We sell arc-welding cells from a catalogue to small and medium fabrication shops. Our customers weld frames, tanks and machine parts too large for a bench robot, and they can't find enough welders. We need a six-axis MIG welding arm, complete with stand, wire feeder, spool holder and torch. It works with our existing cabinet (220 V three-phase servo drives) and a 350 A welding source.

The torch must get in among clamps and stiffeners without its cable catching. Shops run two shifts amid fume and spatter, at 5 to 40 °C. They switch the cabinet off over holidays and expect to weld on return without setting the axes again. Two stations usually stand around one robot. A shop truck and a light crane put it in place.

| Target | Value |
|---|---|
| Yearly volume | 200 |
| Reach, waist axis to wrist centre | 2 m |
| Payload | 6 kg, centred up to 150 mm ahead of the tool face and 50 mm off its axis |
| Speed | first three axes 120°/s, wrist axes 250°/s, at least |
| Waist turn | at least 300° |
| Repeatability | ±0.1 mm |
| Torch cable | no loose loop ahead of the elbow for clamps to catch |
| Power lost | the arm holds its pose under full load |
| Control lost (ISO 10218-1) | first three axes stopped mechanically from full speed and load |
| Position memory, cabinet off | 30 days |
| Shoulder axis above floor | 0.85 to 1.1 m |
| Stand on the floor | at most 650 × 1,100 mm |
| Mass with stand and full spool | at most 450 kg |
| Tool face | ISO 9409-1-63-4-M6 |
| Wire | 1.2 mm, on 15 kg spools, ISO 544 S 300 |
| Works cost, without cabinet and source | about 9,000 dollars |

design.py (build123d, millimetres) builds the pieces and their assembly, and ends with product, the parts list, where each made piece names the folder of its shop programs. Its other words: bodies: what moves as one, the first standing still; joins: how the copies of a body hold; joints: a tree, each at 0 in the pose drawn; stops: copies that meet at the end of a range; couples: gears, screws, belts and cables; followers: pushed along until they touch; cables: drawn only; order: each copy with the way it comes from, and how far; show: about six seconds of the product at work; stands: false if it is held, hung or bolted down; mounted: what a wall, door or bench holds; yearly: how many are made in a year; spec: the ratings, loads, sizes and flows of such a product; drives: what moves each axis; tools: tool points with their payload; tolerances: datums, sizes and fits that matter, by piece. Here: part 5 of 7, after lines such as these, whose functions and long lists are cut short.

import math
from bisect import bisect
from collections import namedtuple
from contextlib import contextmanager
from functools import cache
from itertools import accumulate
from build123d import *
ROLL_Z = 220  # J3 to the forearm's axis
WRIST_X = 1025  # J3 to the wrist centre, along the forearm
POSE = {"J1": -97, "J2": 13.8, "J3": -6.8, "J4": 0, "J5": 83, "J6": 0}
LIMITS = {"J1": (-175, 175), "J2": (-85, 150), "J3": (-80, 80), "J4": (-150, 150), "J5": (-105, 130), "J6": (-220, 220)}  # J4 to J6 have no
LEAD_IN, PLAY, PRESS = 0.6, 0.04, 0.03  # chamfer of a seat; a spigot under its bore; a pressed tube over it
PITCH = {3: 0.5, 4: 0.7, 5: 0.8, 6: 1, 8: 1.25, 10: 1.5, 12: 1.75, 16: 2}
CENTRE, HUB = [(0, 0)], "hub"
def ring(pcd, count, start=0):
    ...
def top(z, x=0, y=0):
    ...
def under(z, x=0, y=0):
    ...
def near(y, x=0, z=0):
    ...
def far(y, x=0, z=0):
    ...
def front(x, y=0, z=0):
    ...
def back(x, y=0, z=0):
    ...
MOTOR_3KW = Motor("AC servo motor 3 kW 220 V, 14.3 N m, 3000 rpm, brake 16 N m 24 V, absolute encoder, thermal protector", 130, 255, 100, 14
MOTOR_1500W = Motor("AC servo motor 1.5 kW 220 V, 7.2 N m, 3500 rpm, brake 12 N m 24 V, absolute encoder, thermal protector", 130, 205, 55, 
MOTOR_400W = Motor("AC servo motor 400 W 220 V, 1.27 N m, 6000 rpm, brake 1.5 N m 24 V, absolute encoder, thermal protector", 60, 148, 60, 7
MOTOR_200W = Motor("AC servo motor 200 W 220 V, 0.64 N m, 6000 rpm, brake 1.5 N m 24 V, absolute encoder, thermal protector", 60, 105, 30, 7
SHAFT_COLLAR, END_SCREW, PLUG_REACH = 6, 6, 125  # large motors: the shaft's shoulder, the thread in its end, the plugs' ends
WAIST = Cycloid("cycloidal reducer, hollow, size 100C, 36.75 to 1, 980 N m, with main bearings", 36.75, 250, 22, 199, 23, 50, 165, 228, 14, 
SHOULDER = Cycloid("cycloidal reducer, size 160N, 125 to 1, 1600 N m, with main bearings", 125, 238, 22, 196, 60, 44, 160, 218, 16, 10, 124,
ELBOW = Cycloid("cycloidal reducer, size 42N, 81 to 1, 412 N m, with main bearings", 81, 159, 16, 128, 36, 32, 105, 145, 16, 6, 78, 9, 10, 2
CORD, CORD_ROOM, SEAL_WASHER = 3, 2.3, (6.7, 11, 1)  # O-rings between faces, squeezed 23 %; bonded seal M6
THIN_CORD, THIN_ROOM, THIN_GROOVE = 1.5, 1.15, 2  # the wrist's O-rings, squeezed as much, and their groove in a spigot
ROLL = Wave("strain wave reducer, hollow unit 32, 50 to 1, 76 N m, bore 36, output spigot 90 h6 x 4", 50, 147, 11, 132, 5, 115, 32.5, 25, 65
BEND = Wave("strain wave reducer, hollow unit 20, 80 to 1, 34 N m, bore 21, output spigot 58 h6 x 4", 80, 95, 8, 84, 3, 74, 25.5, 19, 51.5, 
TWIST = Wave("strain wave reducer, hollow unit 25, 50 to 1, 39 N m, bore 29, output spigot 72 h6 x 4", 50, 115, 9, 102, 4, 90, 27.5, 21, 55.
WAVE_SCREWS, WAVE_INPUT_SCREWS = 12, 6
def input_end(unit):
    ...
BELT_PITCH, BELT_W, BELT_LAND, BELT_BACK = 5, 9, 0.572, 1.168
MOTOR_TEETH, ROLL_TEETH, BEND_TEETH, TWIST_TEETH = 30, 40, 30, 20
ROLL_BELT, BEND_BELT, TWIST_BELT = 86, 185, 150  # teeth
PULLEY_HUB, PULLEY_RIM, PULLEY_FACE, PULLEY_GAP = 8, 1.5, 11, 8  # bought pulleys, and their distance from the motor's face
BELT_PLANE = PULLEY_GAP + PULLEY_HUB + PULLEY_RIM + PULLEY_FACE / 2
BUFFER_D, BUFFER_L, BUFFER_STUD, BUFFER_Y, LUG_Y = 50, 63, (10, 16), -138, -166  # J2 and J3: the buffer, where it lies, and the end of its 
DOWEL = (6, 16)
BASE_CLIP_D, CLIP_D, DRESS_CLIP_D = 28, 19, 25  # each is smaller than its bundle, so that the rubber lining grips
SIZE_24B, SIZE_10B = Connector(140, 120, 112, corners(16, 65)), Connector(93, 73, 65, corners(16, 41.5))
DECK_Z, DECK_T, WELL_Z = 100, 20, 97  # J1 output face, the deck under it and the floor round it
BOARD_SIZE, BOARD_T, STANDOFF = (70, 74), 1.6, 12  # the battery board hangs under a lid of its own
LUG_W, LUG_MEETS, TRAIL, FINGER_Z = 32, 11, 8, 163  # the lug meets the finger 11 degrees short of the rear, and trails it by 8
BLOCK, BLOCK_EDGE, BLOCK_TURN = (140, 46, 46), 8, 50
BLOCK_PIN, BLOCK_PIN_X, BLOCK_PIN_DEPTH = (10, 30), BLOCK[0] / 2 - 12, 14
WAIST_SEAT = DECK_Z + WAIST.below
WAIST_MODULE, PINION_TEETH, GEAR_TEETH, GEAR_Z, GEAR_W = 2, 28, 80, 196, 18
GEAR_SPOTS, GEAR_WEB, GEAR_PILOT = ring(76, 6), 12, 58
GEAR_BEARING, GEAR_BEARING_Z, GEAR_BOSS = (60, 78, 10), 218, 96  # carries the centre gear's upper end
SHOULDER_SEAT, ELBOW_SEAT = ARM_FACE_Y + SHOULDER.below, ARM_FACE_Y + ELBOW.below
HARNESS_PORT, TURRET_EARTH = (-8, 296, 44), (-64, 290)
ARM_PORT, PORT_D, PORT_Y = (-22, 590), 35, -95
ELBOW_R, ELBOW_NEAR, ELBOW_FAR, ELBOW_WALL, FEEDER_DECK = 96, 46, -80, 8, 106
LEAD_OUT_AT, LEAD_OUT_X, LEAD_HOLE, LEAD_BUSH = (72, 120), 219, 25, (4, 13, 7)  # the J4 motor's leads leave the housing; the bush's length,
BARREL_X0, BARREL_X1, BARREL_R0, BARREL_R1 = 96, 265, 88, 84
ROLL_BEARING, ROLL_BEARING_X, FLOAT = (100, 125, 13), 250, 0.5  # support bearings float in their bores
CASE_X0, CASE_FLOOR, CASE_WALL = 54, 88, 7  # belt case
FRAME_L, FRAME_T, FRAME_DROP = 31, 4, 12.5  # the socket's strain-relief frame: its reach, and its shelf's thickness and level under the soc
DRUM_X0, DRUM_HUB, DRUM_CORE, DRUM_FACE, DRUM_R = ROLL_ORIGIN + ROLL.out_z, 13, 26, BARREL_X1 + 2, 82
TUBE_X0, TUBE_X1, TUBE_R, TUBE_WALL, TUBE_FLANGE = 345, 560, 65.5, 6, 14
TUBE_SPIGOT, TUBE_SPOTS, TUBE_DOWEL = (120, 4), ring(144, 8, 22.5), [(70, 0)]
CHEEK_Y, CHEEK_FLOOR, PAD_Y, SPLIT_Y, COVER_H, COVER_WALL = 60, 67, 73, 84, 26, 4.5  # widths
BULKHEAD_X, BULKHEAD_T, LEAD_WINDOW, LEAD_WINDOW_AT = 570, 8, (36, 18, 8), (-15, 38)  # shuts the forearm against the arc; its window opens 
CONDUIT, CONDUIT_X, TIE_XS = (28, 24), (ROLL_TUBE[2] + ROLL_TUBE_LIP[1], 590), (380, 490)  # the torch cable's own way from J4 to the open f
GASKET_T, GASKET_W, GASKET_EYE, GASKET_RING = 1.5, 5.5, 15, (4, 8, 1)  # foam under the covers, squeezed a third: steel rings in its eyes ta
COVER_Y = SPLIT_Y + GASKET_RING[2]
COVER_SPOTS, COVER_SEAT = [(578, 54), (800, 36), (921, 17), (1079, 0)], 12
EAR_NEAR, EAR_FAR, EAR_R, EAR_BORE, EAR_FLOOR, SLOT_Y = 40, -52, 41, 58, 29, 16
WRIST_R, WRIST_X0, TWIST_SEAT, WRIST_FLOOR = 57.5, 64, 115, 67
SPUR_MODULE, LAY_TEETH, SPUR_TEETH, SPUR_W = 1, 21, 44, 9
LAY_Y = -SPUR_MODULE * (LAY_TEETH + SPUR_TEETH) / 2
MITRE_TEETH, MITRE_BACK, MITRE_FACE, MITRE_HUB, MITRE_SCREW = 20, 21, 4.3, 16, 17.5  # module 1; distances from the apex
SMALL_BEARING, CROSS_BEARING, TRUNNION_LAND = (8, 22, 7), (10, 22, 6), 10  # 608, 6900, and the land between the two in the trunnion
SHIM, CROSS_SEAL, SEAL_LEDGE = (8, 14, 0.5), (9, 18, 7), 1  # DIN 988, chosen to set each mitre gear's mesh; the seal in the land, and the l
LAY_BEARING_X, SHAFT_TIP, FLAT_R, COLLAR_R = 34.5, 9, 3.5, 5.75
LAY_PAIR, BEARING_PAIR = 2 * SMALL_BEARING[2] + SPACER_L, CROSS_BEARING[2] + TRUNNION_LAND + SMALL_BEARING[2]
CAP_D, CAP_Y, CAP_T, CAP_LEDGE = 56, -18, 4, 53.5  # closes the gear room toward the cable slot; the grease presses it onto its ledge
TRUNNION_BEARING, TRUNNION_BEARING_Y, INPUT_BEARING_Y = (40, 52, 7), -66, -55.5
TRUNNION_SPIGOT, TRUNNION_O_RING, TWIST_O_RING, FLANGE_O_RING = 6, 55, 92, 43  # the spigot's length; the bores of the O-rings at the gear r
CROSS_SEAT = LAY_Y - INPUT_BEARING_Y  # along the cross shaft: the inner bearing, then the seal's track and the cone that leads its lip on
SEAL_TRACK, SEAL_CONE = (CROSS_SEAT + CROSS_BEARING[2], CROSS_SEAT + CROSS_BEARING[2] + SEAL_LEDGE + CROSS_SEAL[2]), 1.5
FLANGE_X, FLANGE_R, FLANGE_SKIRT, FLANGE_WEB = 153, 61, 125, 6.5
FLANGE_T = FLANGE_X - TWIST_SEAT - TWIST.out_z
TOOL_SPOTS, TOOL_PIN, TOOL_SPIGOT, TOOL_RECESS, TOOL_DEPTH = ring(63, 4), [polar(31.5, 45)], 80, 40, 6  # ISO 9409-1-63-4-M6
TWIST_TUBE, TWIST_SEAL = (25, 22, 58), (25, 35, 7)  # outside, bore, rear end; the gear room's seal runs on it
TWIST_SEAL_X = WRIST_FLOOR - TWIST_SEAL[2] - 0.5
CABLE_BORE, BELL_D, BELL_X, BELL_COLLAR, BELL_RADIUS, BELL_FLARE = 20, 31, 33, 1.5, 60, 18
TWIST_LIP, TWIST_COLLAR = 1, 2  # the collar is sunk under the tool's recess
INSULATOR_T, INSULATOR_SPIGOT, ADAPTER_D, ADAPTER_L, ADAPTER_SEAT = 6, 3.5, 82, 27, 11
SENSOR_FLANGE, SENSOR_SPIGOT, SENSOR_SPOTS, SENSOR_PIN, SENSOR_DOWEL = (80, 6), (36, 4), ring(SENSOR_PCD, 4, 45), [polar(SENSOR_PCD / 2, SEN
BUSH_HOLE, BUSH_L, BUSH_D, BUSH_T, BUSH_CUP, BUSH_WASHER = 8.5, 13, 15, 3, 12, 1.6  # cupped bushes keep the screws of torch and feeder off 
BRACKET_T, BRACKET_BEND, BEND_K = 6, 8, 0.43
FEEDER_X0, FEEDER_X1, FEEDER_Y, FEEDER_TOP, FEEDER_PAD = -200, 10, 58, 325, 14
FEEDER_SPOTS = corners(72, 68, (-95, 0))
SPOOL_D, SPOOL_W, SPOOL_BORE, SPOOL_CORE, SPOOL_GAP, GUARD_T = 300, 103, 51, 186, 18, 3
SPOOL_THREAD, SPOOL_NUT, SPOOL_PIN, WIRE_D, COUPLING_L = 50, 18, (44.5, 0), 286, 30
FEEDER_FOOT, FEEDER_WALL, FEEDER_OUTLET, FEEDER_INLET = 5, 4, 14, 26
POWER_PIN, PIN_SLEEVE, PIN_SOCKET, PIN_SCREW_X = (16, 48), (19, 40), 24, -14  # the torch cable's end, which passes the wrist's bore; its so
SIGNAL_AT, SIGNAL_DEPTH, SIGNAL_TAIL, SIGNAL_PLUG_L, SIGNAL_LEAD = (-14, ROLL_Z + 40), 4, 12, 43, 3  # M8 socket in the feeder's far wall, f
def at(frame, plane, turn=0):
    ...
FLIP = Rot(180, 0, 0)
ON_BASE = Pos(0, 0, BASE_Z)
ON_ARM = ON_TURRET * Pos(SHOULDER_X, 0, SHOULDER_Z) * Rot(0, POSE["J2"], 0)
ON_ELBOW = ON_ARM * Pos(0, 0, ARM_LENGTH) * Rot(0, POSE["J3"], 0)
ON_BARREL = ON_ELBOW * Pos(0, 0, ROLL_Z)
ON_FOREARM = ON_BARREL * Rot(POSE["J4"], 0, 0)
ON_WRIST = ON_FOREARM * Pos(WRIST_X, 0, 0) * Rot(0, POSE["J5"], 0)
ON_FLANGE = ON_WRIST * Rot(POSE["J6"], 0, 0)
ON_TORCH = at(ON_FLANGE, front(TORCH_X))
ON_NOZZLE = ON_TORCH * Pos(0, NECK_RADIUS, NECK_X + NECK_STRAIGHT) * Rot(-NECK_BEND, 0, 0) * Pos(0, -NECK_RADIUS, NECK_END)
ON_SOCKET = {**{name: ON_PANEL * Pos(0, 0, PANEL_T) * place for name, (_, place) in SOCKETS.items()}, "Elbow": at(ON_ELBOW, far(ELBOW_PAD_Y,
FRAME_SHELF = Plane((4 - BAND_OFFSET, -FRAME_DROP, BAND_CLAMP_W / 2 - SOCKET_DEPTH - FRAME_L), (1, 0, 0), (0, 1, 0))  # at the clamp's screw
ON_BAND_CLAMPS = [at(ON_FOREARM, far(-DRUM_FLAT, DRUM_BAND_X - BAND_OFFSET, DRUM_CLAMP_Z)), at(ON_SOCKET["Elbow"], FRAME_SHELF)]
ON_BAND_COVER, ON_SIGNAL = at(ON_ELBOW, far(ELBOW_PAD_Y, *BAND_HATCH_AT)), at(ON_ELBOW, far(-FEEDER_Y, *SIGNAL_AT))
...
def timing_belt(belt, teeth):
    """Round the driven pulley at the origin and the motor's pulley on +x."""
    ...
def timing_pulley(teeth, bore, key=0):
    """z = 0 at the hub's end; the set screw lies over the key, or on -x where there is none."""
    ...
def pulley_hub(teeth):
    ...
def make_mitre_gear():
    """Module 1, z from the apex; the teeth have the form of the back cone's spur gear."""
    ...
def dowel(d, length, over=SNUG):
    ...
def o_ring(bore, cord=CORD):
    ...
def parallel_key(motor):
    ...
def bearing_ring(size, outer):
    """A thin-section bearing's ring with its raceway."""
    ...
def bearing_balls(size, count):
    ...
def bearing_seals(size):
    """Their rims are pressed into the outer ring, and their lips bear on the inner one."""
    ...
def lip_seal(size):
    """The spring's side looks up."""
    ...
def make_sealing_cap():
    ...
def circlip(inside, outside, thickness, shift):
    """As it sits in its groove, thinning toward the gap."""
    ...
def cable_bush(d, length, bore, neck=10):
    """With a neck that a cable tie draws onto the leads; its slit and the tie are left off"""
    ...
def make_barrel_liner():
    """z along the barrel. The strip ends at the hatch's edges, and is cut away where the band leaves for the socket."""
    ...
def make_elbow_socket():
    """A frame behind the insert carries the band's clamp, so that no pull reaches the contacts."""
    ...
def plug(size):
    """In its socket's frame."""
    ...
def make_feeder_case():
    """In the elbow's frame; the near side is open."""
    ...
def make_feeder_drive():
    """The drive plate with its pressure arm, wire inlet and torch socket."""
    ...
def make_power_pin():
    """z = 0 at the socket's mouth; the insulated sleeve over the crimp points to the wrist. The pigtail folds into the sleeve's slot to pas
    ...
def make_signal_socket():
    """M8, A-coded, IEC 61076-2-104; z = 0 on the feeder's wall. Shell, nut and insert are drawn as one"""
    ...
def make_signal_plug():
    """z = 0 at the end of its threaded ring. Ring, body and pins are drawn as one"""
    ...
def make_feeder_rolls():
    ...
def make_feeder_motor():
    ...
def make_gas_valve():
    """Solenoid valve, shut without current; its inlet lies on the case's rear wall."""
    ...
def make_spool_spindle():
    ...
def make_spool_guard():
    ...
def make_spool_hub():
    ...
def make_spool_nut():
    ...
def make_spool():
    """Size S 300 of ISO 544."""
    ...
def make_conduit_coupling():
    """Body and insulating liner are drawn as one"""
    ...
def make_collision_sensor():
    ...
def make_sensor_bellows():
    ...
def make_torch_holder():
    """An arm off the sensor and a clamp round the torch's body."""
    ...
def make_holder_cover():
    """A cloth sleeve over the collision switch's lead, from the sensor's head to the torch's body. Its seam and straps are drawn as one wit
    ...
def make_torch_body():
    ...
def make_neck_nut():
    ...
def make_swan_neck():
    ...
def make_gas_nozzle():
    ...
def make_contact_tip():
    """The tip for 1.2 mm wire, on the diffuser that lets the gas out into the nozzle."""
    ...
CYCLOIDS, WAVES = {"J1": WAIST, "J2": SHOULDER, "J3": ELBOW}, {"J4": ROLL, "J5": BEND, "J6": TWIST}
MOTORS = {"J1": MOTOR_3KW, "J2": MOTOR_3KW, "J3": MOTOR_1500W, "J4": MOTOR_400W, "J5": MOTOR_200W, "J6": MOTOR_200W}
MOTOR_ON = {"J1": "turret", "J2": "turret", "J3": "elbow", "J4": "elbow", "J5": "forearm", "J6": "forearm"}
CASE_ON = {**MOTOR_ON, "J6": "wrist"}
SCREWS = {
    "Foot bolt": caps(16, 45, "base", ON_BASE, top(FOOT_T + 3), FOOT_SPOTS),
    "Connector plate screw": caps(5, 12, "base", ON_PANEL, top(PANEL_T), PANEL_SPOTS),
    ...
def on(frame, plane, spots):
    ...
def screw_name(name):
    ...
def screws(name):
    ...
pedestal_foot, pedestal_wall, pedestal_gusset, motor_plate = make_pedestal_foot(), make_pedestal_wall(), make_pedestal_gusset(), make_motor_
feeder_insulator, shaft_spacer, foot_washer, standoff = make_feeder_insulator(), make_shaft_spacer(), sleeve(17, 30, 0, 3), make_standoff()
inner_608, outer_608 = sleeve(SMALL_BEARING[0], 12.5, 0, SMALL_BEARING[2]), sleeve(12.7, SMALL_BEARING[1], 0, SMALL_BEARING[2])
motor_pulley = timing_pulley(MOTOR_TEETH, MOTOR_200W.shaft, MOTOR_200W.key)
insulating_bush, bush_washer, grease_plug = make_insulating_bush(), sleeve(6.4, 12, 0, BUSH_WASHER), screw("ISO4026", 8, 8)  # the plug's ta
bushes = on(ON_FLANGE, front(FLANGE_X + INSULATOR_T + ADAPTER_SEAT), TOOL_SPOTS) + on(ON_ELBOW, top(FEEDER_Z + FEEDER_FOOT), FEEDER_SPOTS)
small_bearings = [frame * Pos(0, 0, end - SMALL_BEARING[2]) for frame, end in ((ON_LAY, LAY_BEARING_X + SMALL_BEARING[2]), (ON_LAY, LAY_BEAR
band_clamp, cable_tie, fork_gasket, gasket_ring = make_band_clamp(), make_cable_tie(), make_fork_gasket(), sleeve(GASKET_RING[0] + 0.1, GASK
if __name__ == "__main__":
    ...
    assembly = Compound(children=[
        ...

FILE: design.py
        ON_OUTPUT["J3"] * cycloid_discs(ELBOW),  # J3 reducer discs-1
        # elbow and J4
        ON_ELBOW * make_elbow_housing(),  # Elbow housing-1
        ON_SOCKET["Elbow"] * make_elbow_socket(),  # Elbow socket-1
        ON_SOCKET["Elbow"] * plug(SIZE_10B),  # Elbow plug-1
        at(ON_ELBOW, front(LEAD_OUT_X, *LEAD_OUT_AT)) * cable_bush(LEAD_HOLE, *LEAD_BUSH),  # Elbow cable bush-1
        at(ON_BARREL, front(0)) * make_barrel_liner(),  # Barrel liner-1
        *[place * band_clamp for place in ON_BAND_CLAMPS],  # Band clamp
        ON_BAND_COVER * make_band_cover(),  # Band cover-1
        at(ON_BARREL, back(BARREL_X0)) * make_belt_case(),  # Belt case-1
        at(ON_BARREL, back(CASE_X0)) * make_belt_cover(),  # Belt cover-1
        ON_PULLEY["J4"] * make_roll_pulley(),  # Roll pulley-1
        ON_BELT["J4"] * timing_belt(ROLL_BELT, ROLL_TEETH),  # J4 belt-1
        at(ON_BARREL, front(ROLL_BEARING_X)) * bearing_ring(ROLL_BEARING, True),  # J4 bearing outer ring-1
        at(ON_BARREL, front(ROLL_BEARING_X)) * bearing_balls(ROLL_BEARING, 33),  # J4 bearing balls-1
        at(ON_BARREL, front(ROLL_BEARING_X)) * bearing_seals(ROLL_BEARING),  # J4 bearing seals-1
        at(ON_FOREARM, front(ROLL_BEARING_X)) * bearing_ring(ROLL_BEARING, False),  # J4 bearing inner ring-1
        # forearm and J5
        at(ON_FOREARM, front(0)) * make_roll_drum(),  # Roll drum-1

        at(ON_FOREARM, front(0)) * make_roll_tube(),  # Roll tube-1
        at(ON_FOREARM, front(0)) * sleeve(*CONDUIT[::-1], *CONDUIT_X),  # Torch cable conduit-1
        at(ON_FOREARM, back(BULKHEAD_X)) * cable_bush(PORT_D + 0.1, BULKHEAD_T, CONDUIT[0] - 0.5),  # Fork cable bush-1
        *[at(ON_FOREARM, front(x)) * cable_tie for x in TIE_XS],  # Cable tie
        *[place * dowel(*DOWEL) for x in (TUBE_X0, TUBE_X1) for place in on(ON_FOREARM, front(x - DOWEL[1] / 2), TUBE_DOWEL)],  # Forearm dowel
        at(ON_FOREARM, front(0)) * make_forearm_tube(),  # Forearm tube-1
        ON_FOREARM * make_fork(),  # Fork-1
        *[at(ON_FOREARM, far((side * (SPLIT_Y + COVER_Y) + GASKET_T) / 2)) * fork_gasket for side in (1, -1)],  # Fork gasket
        *[place * gasket_ring for y in (COVER_Y, -SPLIT_Y) for place in on(ON_FOREARM, far(y), COVER_SPOTS)],  # Gasket ring
        at(ON_FOREARM, near(COVER_Y)) * make_near_fork_cover(),  # Near fork cover-1
        at(ON_FOREARM, far(-COVER_Y)) * make_far_fork_cover(),  # Far fork cover-1
        ON_PULLEY["J5"] * make_bend_pulley(),  # Bend pulley-1
        ON_BELT["J5"] * timing_belt(BEND_BELT, BEND_TEETH),  # J5 belt-1
        at(ON_FOREARM, far(-PAD_Y, WRIST_X)) * make_bearing_carrier(),  # Bearing carrier-1
        at(ON_FOREARM, far(TRUNNION_BEARING_Y, WRIST_X)) * bearing_ring(TRUNNION_BEARING, True),  # J5 bearing outer ring-1
        at(ON_FOREARM, far(TRUNNION_BEARING_Y, WRIST_X)) * bearing_balls(TRUNNION_BEARING, 28),  # J5 bearing balls-1
        at(ON_FOREARM, far(TRUNNION_BEARING_Y, WRIST_X)) * bearing_seals(TRUNNION_BEARING),  # J5 bearing seals-1
        at(ON_WRIST, far(TRUNNION_BEARING_Y)) * bearing_ring(TRUNNION_BEARING, False),  # J5 bearing inner ring-1
        *[place * motor_plate for place in ON_PLATE.values()],  # Motor plate
        *[ON_SHAFT[axis] * Pos(0, 0, PULLEY_GAP) * motor_pulley for axis in WAVES],  # Motor pulley
        # wrist and J6
        ON_WRIST * make_wrist_body(),  # Wrist body-1
        at(ON_WRIST, far(EAR_FAR)) * make_trunnion(),  # Trunnion-1
        at(ON_WRIST, far(CAP_Y)) * make_sealing_cap(),  # Sealing cap-1
        at(ON_WRIST, front(TWIST_SEAL_X)) * lip_seal(TWIST_SEAL),  # J6 lip seal-1
        at(ON_WRIST, front(0)) * make_bell_mouth(),  # Bell mouth-1
        at(ON_WRIST, far(EAR_FAR + TRUNNION_SPIGOT / 2)) * o_ring(TRUNNION_O_RING, THIN_CORD),  # Trunnion O-ring-1
        at(ON_WRIST, front(TWIST_SEAT - THIN_ROOM / 2)) * o_ring(TWIST_O_RING, THIN_CORD),  # Wrist O-ring-1
        at(ON_FLANGE, front(FLANGE_X - FLANGE_T + THIN_ROOM / 2)) * o_ring(FLANGE_O_RING, THIN_CORD),  # Flange O-ring-1
        ON_BELT["J6"] * timing_belt(TWIST_BELT, TWIST_TEETH),  # J6 belt-1
        ON_BELT["J6"] * Pos(0, 0, PULLEY_GAP - BELT_PLANE) * timing_pulley(TWIST_TEETH, SMALL_BEARING[0]),  # Cross pulley-1
        ON_CROSS * make_cross_shaft(),  # Cross shaft-1
        at(ON_WRIST, near(LAY_Y - SEAL_TRACK[1])) * lip_seal(CROSS_SEAL),  # Cross shaft seal-1
        ON_CROSS * Pos(0, 0, CROSS_SEAT + BEARING_PAIR) * circlip(7.6, 10, 0.8, 0.3),  # Shaft circlip-1
        ON_LAY * make_lay_shaft(),  # Lay shaft-1
        *[ON_LAY * Pos(0, 0, z) * shaft_spacer for z in (MITRE_BACK + SHIM[2], LAY_BEARING_X + SMALL_BEARING[2])],  # Shaft spacer
        ON_LAY * Pos(0, 0, LAY_BEARING_X + SMALL_BEARING[2]) * make_bearing_spacer(),  # Bearing spacer-1
        ON_LAY * Pos(0, 0, LAY_BEARING_X + LAY_PAIR) * circlip(19, 23, 1, -0.5),  # Bore circlip-1
        *[place * make_mitre_gear() for place in (ON_LAY, ON_CROSS)],  # Mitre gear
        *[place * Pos(0, 0, MITRE_BACK) * sleeve(SHIM[0] + 0.05, SHIM[1], 0, SHIM[2]) for place in (ON_LAY, ON_CROSS)],  # Mitre shim
        *[place * inner_608 for place in small_bearings],  # Bearing 608 inner ring
        *[place * outer_608 for place in small_bearings],  # Bearing 608 outer ring
        ON_CROSS * Pos(0, 0, CROSS_SEAT) * sleeve(CROSS_BEARING[0], 13.8, 0, CROSS_BEARING[2]),  # Bearing 6900 inner ring-1
        ON_CROSS * Pos(0, 0, CROSS_SEAT) * sleeve(14, CROSS_BEARING[1], 0, CROSS_BEARING[2]),  # Bearing 6900 outer ring-1
        ON_SPUR * make_twist_gear(),  # Twist gear-1
        at(ON_FLANGE, front(FLANGE_X - FLANGE_T)) * make_tool_flange(),  # Tool flange-1
        at(ON_FLANGE, front(0)) * make_twist_tube(),  # Twist tube-1
        at(ON_FLANGE, front(0)) * sleeve(CABLE_BORE, TWIST_TUBE[1] - PLAY, TWIST_TUBE[2] + TWIST_LIP, FLANGE_X - INSULATOR_SPIGOT),  # Twist tube liner-1
        # strain wave reducers
        ON_CASE["J4"] * wave_housing(ROLL),  # J4 reducer housing-1
        ON_OUTPUT["J4"] * wave_output(ROLL),  # J4 reducer output-1
        ON_PULLEY["J4"] * FLIP * Pos(0, 0, input_end(ROLL)) * wave_input(ROLL),  # J4 reducer input shaft-1
        ON_CASE["J5"] * wave_housing(BEND),  # J5 reducer housing-1
        ON_OUTPUT["J5"] * wave_output(BEND),  # J5 reducer output-1
        ON_PULLEY["J5"] * FLIP * Pos(0, 0, input_end(BEND)) * wave_input(BEND),  # J5 reducer input shaft-1
        ON_CASE["J6"] * wave_housing(TWIST),  # J6 reducer housing-1
        ON_OUTPUT["J6"] * wave_output(TWIST),  # J6 reducer output-1
        ON_SPUR * FLIP * Pos(0, 0, input_end(TWIST)) * wave_input(TWIST),  # J6 reducer input shaft-1
        # motors
        ON_MOTOR["J1"] * motor_case(MOTOR_3KW),  # J1 motor case-1
        ON_MOTOR["J1"] * motor_stator(MOTOR_3KW),  # J1 motor stator-1
        ON_MOTOR["J1"] * motor_brake(MOTOR_3KW),  # J1 motor brake-1
        ON_MOTOR["J1"] * motor_encoder(MOTOR_3KW),  # J1 motor encoder-1
        ON_MOTOR["J1"] * motor_connectors(MOTOR_3KW),  # J1 motor plugs-1
        ON_SHAFT["J1"] * FLIP * motor_rotor(MOTOR_3KW),  # J1 motor rotor-1
        ON_MOTOR["J2"] * motor_case(MOTOR_3KW),  # J2 motor case-1
        ON_MOTOR["J2"] * motor_stator(MOTOR_3KW),  # J2 motor stator-1
        ON_MOTOR["J2"] * motor_brake(MOTOR_3KW),  # J2 motor brake-1
        ON_MOTOR["J2"] * motor_encoder(MOTOR_3KW),  # J2 motor encoder-1
        ON_MOTOR["J2"] * motor_connectors(MOTOR_3KW),  # J2 motor plugs-1
        ON_SHAFT["J2"] * FLIP * motor_rotor(MOTOR_3KW),  # J2 motor rotor-1
        ON_MOTOR["J3"] * motor_case(MOTOR_1500W),  # J3 motor case-1
        ON_MOTOR["J3"] * motor_stator(MOTOR_1500W),  # J3 motor stator-1
        ON_MOTOR["J3"] * motor_brake(MOTOR_1500W),  # J3 motor brake-1
        ON_MOTOR["J3"] * motor_encoder(MOTOR_1500W),  # J3 motor encoder-1
        ON_MOTOR["J3"] * motor_connectors(MOTOR_1500W),  # J3 motor plugs-1
        ON_SHAFT["J3"] * FLIP * motor_rotor(MOTOR_1500W),  # J3 motor rotor-1
        ON_MOTOR["J4"] * motor_case(MOTOR_400W),  # J4 motor case-1
        ON_MOTOR["J4"] * motor_stator(MOTOR_400W),  # J4 motor stator-1
        ON_MOTOR["J4"] * motor_brake(MOTOR_400W),  # J4 motor brake-1
        ON_MOTOR["J4"] * motor_encoder(MOTOR_400W),  # J4 motor encoder-1
        ON_MOTOR["J4"] * motor_connectors(MOTOR_400W),  # J4 motor plugs-1
        ON_SHAFT["J4"] * FLIP * motor_rotor(MOTOR_400W),  # J4 motor rotor-1
        ON_MOTOR["J5"] * motor_case(MOTOR_200W),  # J5 motor case-1
        ON_MOTOR["J5"] * motor_stator(MOTOR_200W),  # J5 motor stator-1
        ON_MOTOR["J5"] * motor_brake(MOTOR_200W),  # J5 motor brake-1
        ON_MOTOR["J5"] * motor_encoder(MOTOR_200W),  # J5 motor encoder-1
        ON_MOTOR["J5"] * motor_connectors(MOTOR_200W),  # J5 motor plugs-1
        ON_SHAFT["J5"] * FLIP * motor_rotor(MOTOR_200W),  # J5 motor rotor-1
        ON_MOTOR["J6"] * motor_case(MOTOR_200W),  # J6 motor case-1
        ON_MOTOR["J6"] * motor_stator(MOTOR_200W),  # J6 motor stator-1
        ON_MOTOR["J6"] * motor_brake(MOTOR_200W),  # J6 motor brake-1
        ON_MOTOR["J6"] * motor_encoder(MOTOR_200W),  # J6 motor encoder-1
        ON_MOTOR["J6"] * motor_connectors(MOTOR_200W),  # J6 motor plugs-1
        ON_SHAFT["J6"] * FLIP * motor_rotor(MOTOR_200W),  # J6 motor rotor-1
        *[ON_SHAFT[axis] * key_place(MOTOR_3KW) * parallel_key(MOTOR_3KW) for axis in CYCLOIDS],  # Large key
        *[ON_SHAFT[axis] * key_place(MOTOR_200W) * parallel_key(MOTOR_200W) for axis in WAVES],  # Small key
        # torch
        at(ON_FLANGE, front(FLANGE_X - 7, *TOOL_PIN[0])) * dowel(6, 20, PRESS),  # Tool pin-1
        at(ON_FLANGE, front(FLANGE_X)) * make_torch_insulator(),  # Torch insulator-1
        at(ON_FLANGE, front(FLANGE_X + INSULATOR_T)) * make_torch_adapter(),  # Torch adapter-1
        at(ON_TORCH, top(-SENSOR_DOWEL[1] / 2, *SENSOR_PIN[0])) * dowel(*SENSOR_DOWEL),  # Sensor dowel-1
        *[place * insulating_bush for place in bushes],  # Insulating bush
        *[place * Pos(0, 0, BUSH_T) * bush_washer for place in bushes],  # Bush washer
        ON_TORCH * make_collision_sensor(),  # Collision sensor-1
        ON_TORCH * make_sensor_bellows(),  # Sensor bellows-1
        ON_TORCH * make_torch_holder(),  # Torch holder-1
        ON_TORCH * make_torch_body(),  # Torch body-1
        ON_TORCH * make_neck_nut(),  # Neck nut-1
        ON_TORCH * make_swan_neck(),  # Swan neck-1
        ON_NOZZLE * make_gas_nozzle(),  # Gas nozzle-1
        ON_NOZZLE * make_contact_tip(),  # Contact tip-1
        ON_TORCH * make_holder_cover(),  # Holder cover-1
        # wire supply
        at(ON_ELBOW, top(FEEDER_DECK)) * make_feeder_bracket(),  # Feeder bracket-1
        *[place * feeder_insulator for place in on(ON_ELBOW, top(FEEDER_DECK + BRACKET_T), FEEDER_SPOTS)],  # Feeder insulator
        ON_ELBOW * make_feeder_case(),  # Feeder case-1
        ON_ELBOW * make_feeder_drive(),  # Feeder drive plate-1
        ON_ELBOW * make_feeder_rolls(),  # Feeder rolls-1
        ON_ELBOW * make_feeder_motor(),  # Feeder gear motor-1
        ON_ELBOW * make_gas_valve(),  # Feeder gas valve-1
        ON_SIGNAL * make_signal_socket(),  # Feeder signal socket-1
        ON_SIGNAL * Pos(0, 0, -SIGNAL_DEPTH) * make_signal_plug(),  # Signal plug-1
        at(ON_BARREL, front(FEEDER_X1 + FEEDER_OUTLET)) * make_power_pin(),  # Power pin-1
        ON_SPOOL * make_spool_bracket(),  # Spool bracket-1
        ON_SPOOL * make_spool_spindle(),  # Spool spindle-1
        ON_SPOOL * make_spool_guard(),  # Spool guard-1
        ON_SPOOL * make_spool_hub(),  # Spool hub-1
        ON_SPOOL * Pos(0, 0, SPOOL_GAP) * make_spool(),  # Spool-1
        ON_SPOOL * Pos(0, 0, SPOOL_GAP) * sleeve(SPOOL_CORE, WIRE_D, 4, SPOOL_W - 4),  # Welding wire-1
        ON_SPOOL * Pos(0, 0, SPOOL_GAP + SPOOL_W) * make_spool_nut(),  # Spool nut-1
        ON_CONDUIT * make_conduit_coupling(),  # Conduit coupling-1
        # screws
        *screws("Foot bolt"),  # Foot bolt
        *screws("Connector plate screw"),  # Connector plate screw
        *screws("Socket screw"),  # Socket screw
        *screws("Elbow socket screw"),  # Elbow socket screw
        *screws("Band cover screw"),  # Band cover screw
        *screws("Drum clamp screw"),  # Drum clamp screw, thread lock
        *screws("Socket clamp screw"),  # Socket clamp screw, thread lock
        *screws("Battery lid screw"),  # Battery lid screw
        *screws("Standoff screw"),  # Standoff screw
        *screws("Board screw"),  # Board screw
        *screws("Base earth screw"),  # Base earth screw
        *screws("Turret earth screw"),  # Turret earth screw
        *screws("Upper arm earth screw"),  # Upper arm earth screw
        *screws("Elbow earth screw"),  # Elbow earth screw
        *screws("Base clamp screw"),  # Base clamp screw, thread lock
        *screws("J1 carrier screw"),  # J1 carrier screw
        *screws("J2 carrier screw"),  # J2 carrier screw
        *screws("J3 carrier screw"),  # J3 carrier screw
        *screws("J1 reducer screw"),  # J1 reducer screw
        *screws("J2 reducer screw"),  # J2 reducer screw
        *screws("J3 reducer screw"),  # J3 reducer screw
        *screws("J1 motor screw"),  # J1 motor screw, thread lock
        *screws("J2 motor screw"),  # J2 motor screw
        *screws("J3 motor screw"),  # J3 motor screw
        *screws("J4 motor screw"),  # J4 motor screw, thread lock
        *screws("J5 motor screw"),  # J5 motor screw, thread lock
        *screws("J6 motor screw"),  # J6 motor screw, thread lock
        *screws("Centre gear screw"),  # Centre gear screw, thread lock
        *screws("Pinion screw"),  # Pinion screw, thread lock
        *screws("J2 input gear screw"),  # J2 input gear screw, thread lock
        *screws("J3 input gear screw"),  # J3 input gear screw, thread lock
        *screws("Shoulder lid screw"),  # Shoulder lid screw
        *screws("Elbow lid screw"),  # Elbow lid screw
        *screws("Hatch screw"),  # Hatch screw
        *screws("Harness clip screw"),  # Harness clip screw, thread lock
        *screws("Welding lead clip screw"),  # Welding lead clip screw, thread lock
        *screws("J4 reducer screw"),  # J4 reducer screw
        *screws("J5 reducer screw"),  # J5 reducer screw
        *screws("J6 reducer screw"),  # J6 reducer screw
        *screws("J4 output screw"),  # J4 output screw, thread lock
        *screws("J5 output screw"),  # J5 output screw, thread lock
        *screws("J6 output screw"),  # J6 output screw, thread lock
        *screws("J4 pulley screw"),  # J4 pulley screw, thread lock
        *screws("J5 pulley screw"),  # J5 pulley screw, thread lock
        *screws("Twist gear screw"),  # Twist gear screw, thread lock
        *screws("J4 plate screw"),  # J4 plate screw, thread lock
        *screws("J5 plate screw"),  # J5 plate screw, thread lock
        *screws("J6 plate screw"),  # J6 plate screw, thread lock
        *screws("J4 pulley set screw"),  # J4 pulley set screw, thread lock
        *screws("J5 pulley set screw"),  # J5 pulley set screw, thread lock
        *screws("J6 pulley set screw"),  # J6 pulley set screw, thread lock
        *screws("Cross pulley set screw"),  # Cross pulley set screw, thread lock
        *screws("Cross mitre set screw"),  # Cross mitre set screw, thread lock
        *screws("Lay mitre set screw"),  # Lay mitre set screw, thread lock
        *screws("Belt case screw"),  # Belt case screw
        *screws("Belt cover screw"),  # Belt cover screw
        *screws("Forearm tube screw"),  # Forearm tube screw
        *screws("Fork screw"),  # Fork screw
        *screws("Trunnion screw"),  # Trunnion screw
        *screws("Bearing carrier screw"),  # Bearing carrier screw
        *screws("Near cover screw"),  # Near cover screw
        *screws("Far cover screw"),  # Far cover screw
        *screws("Tool screw"),  # Tool screw, thread lock
        *screws("Sensor screw"),  # Sensor screw, thread lock
        *screws("Power pin screw"),  # Power pin screw
        *screws("Feeder bracket screw"),  # Feeder bracket screw, thread lock
        *screws("Feeder screw"),  # Feeder screw, thread lock
        *screws("Spool bracket screw"),  # Spool bracket screw, thread lock
        *screws("Spindle screw"),  # Spindle screw, thread lock
    ])


# ================================================================ the product
def copies(name, *numbers):
    return [f"{name}-{k}" for k in numbers or [1]]


def ones(*names):
    return [f"{name}-1" for name in names]


def all_of(name, count):
    return copies(name, *range(1, count + 1))


def world(frame, point=(0, 0, 0)):
    return [round(v, 3) for v in (frame * Pos(*point)).position]


def way(frame, direction=(0, 0, 1)):
    return [round(v, 6) for v in (frame * Pos(*direction)).position - frame.position]


def made(name, material, finish):
    return {name: {"folder": name.lower().replace(" ", "_"), "material": material, "finish": finish}}


def bought(name, as_sold, material, finish, grams, **more):
    return {name: {"bought": as_sold, "material": material, "finish": finish, "grams": grams, **more}}


def threads(m, plane, spots, depth, male=False, pitch=None):
    ends = [[world(plane.location, (*spot, z)) for z in (0, -depth)] for spot in spots]
    return [{"male": male, "d": m, "pitch": pitch or PITCH[m], "from": a, "to": b} for a, b in ends]


RED, BLACK, GREY = "#d8383c paint", "#1b1c1e paint", "#8aa2b4 paint"
IRON, ALLOY, MILD, BAR, GEAR_STEEL = "ductile iron", "aluminium A356", "mild steel S235", "aluminium 6061-T6", "alloy steel 42CrMo4"
MOTOR_PARTS = {"case": ("aluminium", BLACK, 0.26), "stator": ("electrical steel", "copper", 0.37), "brake": ("steel", "zinc steel", 0.12), "encoder": ("plastic", "green plastic", 0.02),
               "plugs": ("zinc", "#55585c paint", 0.02), "rotor": ("steel", "bright steel", 0.21)}
CYCLOID_PARTS = {"case": (5700, 5750, 2280), "main bearings": (900, 830, 510), "O-ring": (6, 6, 4), "carrier": (5340, 9000, 1750), "crankshafts": (680, 1180, 420),
                 "discs": (3400, 4850, 970), "input gear": (970, 380, 340)}  # grams at J1, J2 and J3
BEARING_PARTS = ("outer ring", "balls", "seals", "inner ring")
TORCH = "robot MIG torch 350 A, air-cooled, 20 degree neck, with collision switch"
FEEDER = "MIG feeder unit for robots, 0.8 to 1.6 mm, 24 V 80 W, 22 m a minute"
SPOOL_HOLDER = "spool holder for 15 kg, with friction brake and clear guard"


def motor_pieces(axis):
    motor, out = MOTORS[axis], {}
    for part, (material, finish, share) in MOTOR_PARTS.items():
        more = {"threads": threads(END_SCREW, under(-motor.shaft_l), CENTRE, 16)} if part == "rotor" and axis in CYCLOIDS else {}
        out |= bought(f"{axis} motor {part}", motor.name, material, finish, round(share * motor.grams), **more)
    return out


def cycloid_pieces(axis):
    unit, out = CYCLOIDS[axis], {}
    for part, grams in CYCLOID_PARTS.items():
        out |= bought(f"{axis} reducer {part}", unit.name, *(("rubber NBR", "black rubber") if part == "O-ring" else ("alloy steel", "grey steel")), grams[list(CYCLOIDS).index(axis)])
    out[f"{axis} reducer carrier"]["threads"] = threads(unit.out_m, under(-unit.below), ring(unit.out_pcd, unit.out_n), 1.5 * unit.out_m)
    if axis == "J1":
        out["J1 reducer input gear"]["threads"] = threads(6, top(0), GEAR_SPOTS, 10)
    return out


def wave_pieces(axis):
    unit = WAVES[axis]
    return (bought(f"{axis} reducer housing", unit.name, "alloy steel", "grey steel", unit.grams[0])
            | bought(f"{axis} reducer output", unit.name, "bearing steel", "bright steel", unit.grams[1], threads=threads(unit.out_m, top(unit.out_z), ring(unit.out_pcd, unit.out_n), 1.5 * unit.out_m))
            | bought(f"{axis} reducer input shaft", unit.name, "alloy steel", "bright steel", unit.grams[2], threads=threads(unit.in_m, under(-input_end(unit)), ring(unit.in_pcd, WAVE_INPUT_SCREWS), 4.5)))


def bearing_pieces(axis, size, load, grams):
    name = "thin section bearing {} x {} x {}, radial, {} kN, sealed both sides (2RS), clearance C3".format(*size, load)
    steel, rubber = ("bearing steel", "ground steel"), ("rubber NBR", "black rubber")
    return {k: v for part, g in zip(BEARING_PARTS, grams) for k, v in bought(f"{axis} bearing {part}", name, *(rubber if part == "seals" else steel), g).items()}


def dowel_piece(name, size, grams):
    return bought(name, "hardened dowel pin {} m6 x {}, steel, ISO 8734".format(*size), "bearing steel 100Cr6", "ground steel", grams)


def connector_pieces(name, as_sold, grams, **of_socket):
    pair = f"heavy-duty connector pair {as_sold}", "aluminium", "#8b8e90 paint", grams
    return bought(f"{name} socket", *pair, **of_socket) | bought(f"{name} plug", *pair)


def belt_piece(axis, belt):
    name = f"timing belt round-tooth 5 mm pitch (HTD 5M), {BELT_W} wide, endless, {belt * BELT_PITCH} long, {belt} teeth"
    return bought(f"{axis} belt", name, "rubber", "black rubber", round(0.153 * belt), flexible=True)


PIECES = [
    *(made(f"Pedestal {part}", MILD, GREY) for part in ("foot", "wall", "gusset", "top")),
    made("Base", IRON, BLACK), made("Turret", IRON, RED), made("Trailing stop", IRON, "grey steel"),
    *(made(name, ALLOY, RED) for name in ("Upper arm", "Elbow housing", "Belt case", "Roll drum", "Forearm tube", "Fork", "Near fork cover", "Far fork cover", "Wrist body")),
    *(made(name, "steel DC01", RED) for name in ("Shoulder lid", "Elbow lid", "Hatch cover", "Belt cover", "Band cover")),
    made("Connector plate", MILD, BLACK), made("Battery lid", "steel DC01", BLACK), *(made(name, "structural steel S355", BLACK) for name in ("Feeder bracket", "Spool bracket")),
    *(made(name, MILD, "zinc steel") for name in ("Motor plate", "Pinion washer")),
    *(made(name, GEAR_STEEL, "steel") for name in ("Centre gear", "Waist pinion", "Lay shaft", "Twist gear")),
    *(made(name, "steel C45", "steel") for name in ("Waist tube", "Trunnion", "Cross shaft", "Bearing spacer", "Shaft spacer")),
    *(made(name, BAR, "aluminium") for name in ("Roll tube", "Bearing carrier", "Torch adapter")),
    *(made(name, BAR, "grey anodised aluminium") for name in ("Roll pulley", "Bend pulley", "Twist tube")),
    made("Tool flange", "steel C45", "blackened steel"), *(made(name, "phenolic laminate", "#2a2320 plastic") for name in ("Torch insulator", "Feeder insulator", "Insulating bush")),
    *(made(name, MILD, "zinc steel") for name in ("Shoulder ring", "Elbow ring")),
    made("Battery board", "FR4", "green"), made("Bell mouth", "acetal (POM)", "black plastic"), made("Fork gasket", "foam", "black rubber"),
    *map(motor_pieces, MOTORS), *map(cycloid_pieces, CYCLOIDS), *map(wave_pieces, WAVES),
    bearing_pieces("J1", GEAR_BEARING, 11.4, (48, 14, 1, 42)), bearing_pieces("J4", ROLL_BEARING, 18.3, (142, 38, 4, 127)), bearing_pieces("J5", TRUNNION_BEARING, 3.4, (15, 3.5, 0.4, 13)),
    belt_piece("J4", ROLL_BELT), belt_piece("J5", BEND_BELT), belt_piece("J6", TWIST_BELT),
    bought("Motor pulley", "timing pulley HTD 5M, 30 teeth, 9 mm belt, bore 14, keyway", "aluminium 6061", "aluminium", 70, threads=threads(4, front(pulley_hub(MOTOR_TEETH), 0, PULLEY_HUB / 2), CENTRE, 7.2)),
    bought("Cross pulley", "timing pulley HTD 5M, 20 teeth, 9 mm belt, bore 8", "aluminium 6061", "aluminium", 32, threads=threads(4, back(-pulley_hub(TWIST_TEETH), 0, PULLEY_HUB / 2), CENTRE, 7)),
    bought("Mitre gear", "mitre gear module 1, 20 teeth, bore 8, case-hardened", "alloy steel", "blackened steel", 18, threads=threads(4, back(-MITRE_HUB / 2, 0, MITRE_SCREW), CENTRE, 4)),
    bought("Large key", "parallel key DIN6885 A 6 x 6 x 32, steel C45", "steel C45", "bright steel", 8.7),
    bought("Small key", "parallel key DIN6885 A 5 x 5 x 16, steel C45", "steel C45", "bright steel", 2.9),
    bought("Shaft circlip", "shaft circlip DIN 471 8 x 0.8, groove 7.6 x 0.9", "spring steel", "blackened spring steel", 0.2, flexible=True),
    bought("Bore circlip", "bore circlip DIN 472 22 x 1, groove 23 x 1.1", "spring steel", "blackened spring steel", 1.1, flexible=True),
    bought("J1 lip seal", "rotary shaft seal 50 x 72 x 8, type AS, nbr", "rubber", "black rubber", 37),
    bought("Input lip seal", "rotary shaft seal 35 x 52 x 7, type AS, nbr", "rubber", "black rubber", 18),
    bought("J6 lip seal", "rotary shaft seal 25 x 35 x 7, type AS, nbr", "rubber", "black rubber", 7),
    bought("Cross shaft seal", "rotary shaft seal 9 x 18 x 7, type AS, fkm", "rubber FKM", "black rubber", 3),
    bought("Mitre shim", "shim ring 8 x 14 x 0.5, steel, DIN 988", "steel", "bright steel", 0.4),
    bought("Gasket ring", "shim ring {} x {} x {}, steel, DIN 988".format(*GASKET_RING), "steel", "bright steel", 0.3),
    bought("Seal washer", "bonded seal M6, 6.7 x 11 x 1, nitrile, 400 bar", "zinc steel", "zinc steel", 0.4),
    bought("Grease plug", "taper screw plug DIN906 M8x1, steel, hexagon socket 4", "steel", "zinc steel", 2.5, threads=threads(8, top(0), CENTRE, 8, True, 1)),

    {f"{name} O-ring": {"bought": f"ORING {bore}x{CORD}"} for name, bore in (("Deck", WAIST.o_ring), ("Hub", SHOULDER.o_ring), ("Motor", MOTOR_3KW.pilot - 2 * CORD))},
    {f"{name} O-ring": {"bought": f"ORING {bore}x{THIN_CORD}"} for name, bore in (("Trunnion", TRUNNION_O_RING), ("Wrist", TWIST_O_RING), ("Flange", FLANGE_O_RING))},
    bought("Sealing cap", "sealing cap 56 x 4, nbr on a steel insert", "rubber", "black rubber", 14),
    bought("Grease nipple", "grease nipple M8x1, DIN 71412 A, straight", "zinc steel", "zinc steel", 4.4, threads=threads(8, top(0), CENTRE, 5.5, True, 1)),
    bought("Grommet", "slit rubber grommet for a 35 mm hole, 35 x 28, 2 mm panel", "rubber", "black rubber", 5.3, flexible=True),
    *(bought(f"{name} cable bush", f"push-in cable bush with tie neck, for a {d} mm hole", "rubber", "black rubber", grams) for name, d, grams in (("Turret", HARNESS_PORT[2], 21), ("Arm", PORT_D, 13), ("Elbow", LEAD_HOLE, 4), ("Fork", PORT_D, 7))),
    *(bought(name, f"long-tab cable clamp {d} mm, band 15 wide, rubber-lined steel, M6", "zinc steel", "zinc steel", grams) for name, d, grams in (("Base clamp", BASE_CLIP_D, 20), ("P-clip", CLIP_D, 15), ("Welding lead clip", DRESS_CLIP_D, 18))),
    bought("Band clamp", "flat cable clamp 20 x 5, band 12 wide, rubber-lined steel, M4", "zinc steel", "zinc steel", 4),
    bought("Cable tie", "cable tie 4.8 x 200, nylon, 220 N", "pa66", "black plastic", 1.2, flexible=True),
    bought("Barrel liner", "self-adhesive slide strip 95 x 1, nylon, cut to length", "PA6", "white plastic", 42, flexible=True),
    bought("Torch cable conduit", "polyamide tube {} x {}, cut to length".format(*CONDUIT), "PA12", "black plastic", 90),
    bought("Twist tube liner", f"PTFE tube {TWIST_TUBE[1]} x {CABLE_BORE}, cut to length", "PTFE", "white plastic", 13),
    bought("Earth lug", "bare ring terminal 6 mm2, M6", "copper, tinned", "tin", 2.1),
    bought("J1 buffer", "polyurethane buffer block {} x {} x {}, 90 Shore A, with a hole".format(*BLOCK), "TPU", "black plastic", 345),
    *(bought(f"{axis} buffer", f"polyurethane stop buffer {BUFFER_D} x {BUFFER_L}, 90 Shore A, stud M10 x 16", "TPU", "black plastic", 180, threads=threads(BUFFER_STUD[0], top(0), CENTRE, BUFFER_STUD[1], True))
      for axis in ("J2", "J3")),
    dowel_piece("Block pin", BLOCK_PIN, 18), dowel_piece("Forearm dowel", DOWEL, 3.5), dowel_piece("Sensor dowel", SENSOR_DOWEL, 1),
    *(bought(f"{kind} locating pin", f"locating pin DIN 6321 {form}, 16 g6 x 13, shank 8 n6, hardened", "tool steel", "ground steel", grams) for kind, form, grams in (("Round", "B", 24), ("Flattened", "C", 15))),
    bought("Floor anchor", "wedge anchor M16 x 125 with nut and washer", "steel", "zinc steel", 110),
    bought("Standoff", "hexagon standoff M3 x 12, female-female, 5.5 across flats, brass", "brass", "brass", 2.1, threads=threads(3, top(STANDOFF), CENTRE, STANDOFF)),
    connector_pieces("Power", "size 24B, keyed, modular: 9 contacts of 40 A 690 V and 36 of 10 A 250 V, with earth contact", 420),
    connector_pieces("Encoder", "size 10B, keyed, screened, 42 signal contacts", 220),
    connector_pieces("Elbow", "size 10B, keyed, screened, 42 contacts, 10 A 250 V, with earth contact and strain-relief frame", 220, threads=threads(4, FRAME_SHELF, CENTRE, FRAME_T)),
    bought("Power pin", "power pin for a MIG torch cable, 16 mm, with gas seals, an insulated crimp sleeve and a flat two-core pigtail", "brass", "brass", 130),
    bought("Signal plug", "circular cable plug M8 A, 3 pins, straight, 60 V, 3 A", "pa66", "black plastic", 6, threads=threads(8, top(6.5), CENTRE, 6.5, True, 1)),
    bought("Feeder signal socket", FEEDER, "brass", "nickel", 7, threads=threads(8, top(2.5), CENTRE, 6.5, pitch=1)),
    bought("Collision sensor", TORCH, "aluminium", "aluminium", 560),
    bought("Sensor bellows", TORCH, "rubber", "#3a3634 rubber", 30), bought("Torch holder", TORCH, "aluminium", "aluminium", 200), bought("Torch body", TORCH, "PA6-GF30", "black plastic", 180),
    bought("Neck nut", TORCH, "brass", "nickel", 90), bought("Swan neck", TORCH, "copper", BLACK, 240), bought("Gas nozzle", TORCH, "copper", "#2e2622 paint", 90), bought("Contact tip", TORCH, "copper", "copper", 25),
    bought("Holder cover", "torch holder cover, silicone-coated glass cloth, with two straps", "rubber", "black rubber", 60, flexible=True),
    bought("Feeder case", FEEDER, "steel", BLACK, 2000), bought("Feeder rolls", FEEDER, "tool steel", "bright steel", 500),
    bought("Feeder drive plate", FEEDER, "aluminium", "aluminium", 900, threads=threads(6, near(POWER_PIN[0] / 2 + 8, PIN_SCREW_X, ROLL_Z), CENTRE, 8)),
    bought("Feeder gear motor", FEEDER, "steel", BLACK, 2400), bought("Feeder gas valve", FEEDER, "brass", "brass", 150),
    bought("Spool spindle", SPOOL_HOLDER, "steel", "zinc steel", 800, threads=threads(12, under(BRACKET_T), CENTRE, 24)), bought("Spool guard", SPOOL_HOLDER, "PC", "clear", 650),
    bought("Spool hub", SPOOL_HOLDER, "PA6-GF30", "black plastic", 260, threads=threads(SPOOL_THREAD, top(SPOOL_GAP + SPOOL_W + SPOOL_NUT), CENTRE, SPOOL_NUT + 3, True, 3)),
    bought("Spool nut", "retaining nut for a spool hub, M50 x 3", "PA6-GF30", "black plastic", 50, threads=threads(SPOOL_THREAD, top(SPOOL_NUT - 3), CENTRE, SPOOL_NUT - 3, False, 3)),
    *(bought(name, "spool S 300 of 1.2 mm MIG wire, 15 kg", *rest) for name, *rest in (("Spool", "PS", "#2b2e30 plastic", 800), ("Welding wire", "steel", "copper", 15000))),
    bought("Conduit coupling", "quick coupling for wire conduit, M12, with an insulating liner", "brass", "brass", 60, threads=threads(12, top(0), CENTRE, BRACKET_T + 2, True)),
    bought("Tool pin", "insulating dowel pin 6 x 20, glass-fibre epoxy", "FR4", "#b5b07a plastic", 1.1),
    {"Foot washer": {"bought": "ISO7089 M16"}, "Bush washer": {"bought": "ISO7089 M6"}},
    {f"Bearing {size} {part} ring": {"bought": f"BEARING {size}"} for size in (608, 6900) for part in ("inner", "outer")},
    {screw_name(name): {"bought": f"{s.norm} M{s.m}x{s.length}"} for name, s in SCREWS.items()},
]


# ---------------------------------------------------------------- bodies and joints
def motor_parts(axis, rotor=True):
    return ones(*(f"{axis} motor {part}" for part in MOTOR_PARTS if rotor or part != "rotor"))


def reducer(axis, *parts):
    return ones(*(f"{axis} reducer {part}" for part in parts))


def bearing(axis, parts=BEARING_PARTS):
    return ones(*(f"{axis} bearing {part}" for part in parts))


OUTER_PARTS = BEARING_PARTS[:3]
CASE_PARTS, CARRIER_PARTS, WAVE_PARTS = ("case", "main bearings", "O-ring"), ("carrier", "crankshafts", "discs"), ("housing", "output", "input shaft")
TORCH_PARTS = ones("Collision sensor", "Sensor bellows", "Torch holder", "Torch body", "Neck nut", "Swan neck", "Gas nozzle", "Contact tip")
FEEDER_PARTS = ones("Feeder case", "Feeder drive plate", "Feeder rolls", "Feeder gear motor", "Feeder gas valve", "Feeder signal socket")
TORCH_BUSHES, FEEDER_BUSHES = ([*copies("Insulating bush", *numbers), *copies("Bush washer", *numbers)] for numbers in ((1, 2, 3, 4), (5, 6, 7, 8)))
BODIES = {
    "base": ones("Base"),
    "trailing stop": ones("Trailing stop"),
    "turret": ones("Turret", "Motor O-ring", "J1 lip seal", "Grease nipple", "Input lip seal", "Turret cable bush", "Spool bracket", "Spool spindle", "Spool guard", "Conduit coupling")
    + bearing("J1", OUTER_PARTS) + copies("Earth lug", 2) + all_of("Grease plug", 2) + all_of("J2 buffer", 2)
    + motor_parts("J1", False) + motor_parts("J2", False) + reducer("J1", *CASE_PARTS) + reducer("J2", *CASE_PARTS),
    "upper arm": ones("Upper arm", "Hatch cover", "Arm cable bush", "Shoulder ring", "Elbow ring", "Welding lead clip") + copies("Grease nipple", 2, 3) + all_of("Grommet", 2) + all_of("P-clip", 2)
    + all_of("Shoulder lid", 2) + all_of("Elbow lid", 2) + all_of("Hub O-ring", 2) + copies("Earth lug", 3) + reducer("J2", *CARRIER_PARTS) + reducer("J3", *CARRIER_PARTS),
    "elbow": ones("Elbow housing", "Belt case", "Belt cover", "J4 belt", "Motor plate", "J4 reducer housing", "Feeder bracket", "Power pin") + bearing("J4", OUTER_PARTS) + copies("Input lip seal", 2)
    + ones("Elbow socket", "Elbow plug", "Elbow cable bush", "Barrel liner", "Band cover", "Signal plug") + copies("Band clamp", 2) + copies("Earth lug", 4) + copies("Grease plug", 3) + all_of("J3 buffer", 2)
    + all_of("Feeder insulator", 4) + FEEDER_BUSHES + FEEDER_PARTS + motor_parts("J3", False) + motor_parts("J4", False) + reducer("J3", *CASE_PARTS),
    "forearm": ones("Roll drum", "Roll tube", "Forearm tube", "Fork", "Near fork cover", "Far fork cover", "J4 reducer output", "J4 bearing inner ring", "J5 reducer housing", "Bearing carrier",
                    "Band clamp", "Torch cable conduit", "Fork cable bush", "J5 belt", "J6 belt") + all_of("Cable tie", len(TIE_XS)) + all_of("Fork gasket", 2) + all_of("Gasket ring", 2 * len(COVER_SPOTS))
    + bearing("J5", OUTER_PARTS) + all_of("Forearm dowel", 2) + copies("Motor plate", 2, 3) + motor_parts("J5", False) + motor_parts("J6", False),
    "wrist": ones("Wrist body", "Trunnion", "Sealing cap", "J6 lip seal", "J5 reducer output", "J5 bearing inner ring", "J6 reducer housing", "Bearing spacer", "Bore circlip", "Cross shaft seal")
    + ones("Bell mouth", "Trunnion O-ring", "Wrist O-ring", "Bearing 6900 outer ring") + all_of("Bearing 608 outer ring", 3) + copies("Grease plug", 5, 6),
    "flange": ones("Tool flange", "Twist tube", "Twist tube liner", "Flange O-ring", "J6 reducer output", "Tool pin", "Torch insulator", "Torch adapter", "Sensor dowel", "Holder cover") + TORCH_BUSHES + TORCH_PARTS,
    "J1 input": ones("J1 reducer input gear", "Centre gear", "J1 bearing inner ring"),
    "J1 rotor": ones("J1 motor rotor", "Large key", "Waist pinion", "Pinion washer"),
    **{f"J{k} rotor": ones(f"J{k} motor rotor", f"J{k} reducer input gear") + copies("Large key", k) + copies("Seal washer", k - 1) for k in (2, 3)},
    **{f"J{k} rotor": ones(f"J{k} motor rotor") + copies("Small key", k - 3) + copies("Motor pulley", k - 3) for k in (4, 5, 6)},
    "J4 input": ones("J4 reducer input shaft", "Roll pulley"),
    "J5 input": ones("J5 reducer input shaft", "Bend pulley"),
    "J6 input": ones("J6 reducer input shaft", "Twist gear"),
    "J6 lay shaft": ones("Lay shaft", "Mitre gear", "Mitre shim") + all_of("Shaft spacer", 2) + copies("Bearing 608 inner ring", 1, 2),
    "J6 cross shaft": ones("Cross shaft", "Cross pulley", "Shaft circlip", "Bearing 6900 inner ring") + copies("Mitre gear", 2) + copies("Mitre shim", 2) + copies("Bearing 608 inner ring", 3),
    "spool": ones("Spool hub", "Spool", "Welding wire", "Spool nut"),
}
for set_name, screw_set in SCREWS.items():
    BODIES[screw_set.body] += all_of(screw_name(set_name), len(screw_set.spots))

X, Y, Z = (1, 0, 0), (0, 1, 0), (0, 0, 1)
REAR, FAR, BELOW = (-1, 0, 0), (0, -1, 0), (0, 0, -1)


def hinge(name, parent, body, frame, point=(0, 0, 0), axis=Z, **more):
    travel = {"range": [round(end - POSE[name], 1) for end in LIMITS[name]]} if name in POSE else {}
    return {"name": name, "type": "hinge", "on": parent, "moves": body, "at": world(frame, point), "axis": way(frame, axis), **travel, **more}


JOINTS = [
    hinge("J1", "base", "turret", ON_BASE, (0, 0, WAIST_SEAT)),
    hinge("J2", "turret", "upper arm", ON_ARM, (0, SHOULDER_SEAT, 0), Y),
    hinge("J3", "upper arm", "elbow", ON_ELBOW, (0, ELBOW_SEAT, 0), Y),
    hinge("J4", "elbow", "forearm", ON_BARREL, (DRUM_X0, 0, 0), X),
    hinge("J5", "forearm", "wrist", ON_WRIST, axis=Y),
    hinge("J6", "wrist", "flange", ON_FLANGE, (FLANGE_X - FLANGE_T, 0, 0), X),
    *(hinge(f"{axis} rotor", MOTOR_ON[axis], f"{axis} rotor", ON_MOTOR[axis], axis=BELOW if axis == "J5" else Z) for axis in MOTORS),
    hinge("J1 input", "turret", "J1 input", ON_CENTRE_GEAR),
    *(hinge(f"{axis} input", CASE_ON[axis], f"{axis} input", ON_CASE[axis], axis=BELOW if axis == "J5" else Z) for axis in WAVES),
    hinge("J6 lay shaft", "wrist", "J6 lay shaft", ON_LAY, (0, 0, LAY_BEARING_X)),
    hinge("J6 cross shaft", "wrist", "J6 cross shaft", ON_CROSS, (0, 0, CROSS_SEAT), BELOW),
    hinge("spool", "turret", "spool", ON_SPOOL, (0, 0, SPOOL_GAP), holds_by=ones("Spool spindle", "Spool hub")),
    hinge("trailing stop", "base", "trailing stop", ON_BASE, (0, 0, WELL_Z), range=[-TRAIL, TRAIL], lifts_off=True),
]
FOLLOWERS = [{"joint": "trailing stop", "between": ones("Trailing stop", "Turret"), "pushed": True}]
STOPS = [{"joint": "trailing stop", "at": end, "between": ["Trailing stop-1", block]} for end, block in zip((-TRAIL, TRAIL), all_of("J1 buffer", 2))]
COUPLES = [
    {"follows": "J1 input", "drive": "J1", "ratio": -WAIST.ratio, "between": reducer("J1", "input gear", "crankshafts"), "unit": True},
    {"follows": "J1 rotor", "drive": "J1 input", "ratio": -GEAR_TEETH / PINION_TEETH, "between": ones("Waist pinion", "Centre gear")},
    *({"follows": f"{axis} rotor", "drive": axis, "ratio": CYCLOIDS[axis].ratio, "between": reducer(axis, "input gear", "crankshafts"), "unit": True} for axis in ("J2", "J3")),
    *({"follows": f"{axis} input", "drive": axis, "ratio": -unit.ratio, "between": reducer(axis, "input shaft", "output"), "unit": True} for axis, unit in WAVES.items()),
    {"follows": "J4 rotor", "drive": "J4 input", "between": ["Motor pulley-1", "Roll pulley-1"], "belt": "J4 belt-1"},
    {"follows": "J5 rotor", "drive": "J5 input", "between": ["Motor pulley-2", "Bend pulley-1"], "belt": "J5 belt-1"},
    {"follows": "J6 lay shaft", "drive": "J6 input", "ratio": -SPUR_TEETH / LAY_TEETH, "between": ones("Lay shaft", "Twist gear")},
    {"follows": "J6 cross shaft", "drive": "J6 lay shaft", "ratio": 1, "between": copies("Mitre gear", 2, 1)},
    # The cross shaft lies on the J5 axis, so the J6 motor also turns 2/3 of J5's angle to keep the torch still; only "with" in its drive says so
    {"follows": "J6 rotor", "drive": "J6 cross shaft", "between": ["Motor pulley-3", "Cross pulley-1"], "belt": "J6 belt-1"},
]
# Torques are the lower of the reducer's rating and what motor and gearing give after losses.
DRIVES = [{"joint": axis, "by": ones(f"{axis} motor stator", f"{axis} motor rotor"), "rated": rated, "peak": peak, "speed": speed, "brake": True, **({"with": "J5"} if axis == "J6" else {})}
          for axis, rated, peak, speed in (("J1", 980, 2450, 171), ("J2", 1430, 4000, 135), ("J3", 410, 1030, 259), ("J4", 59, 160, 294), ("J5", 34, 74, 294), ("J6", 25, 75, 427))]
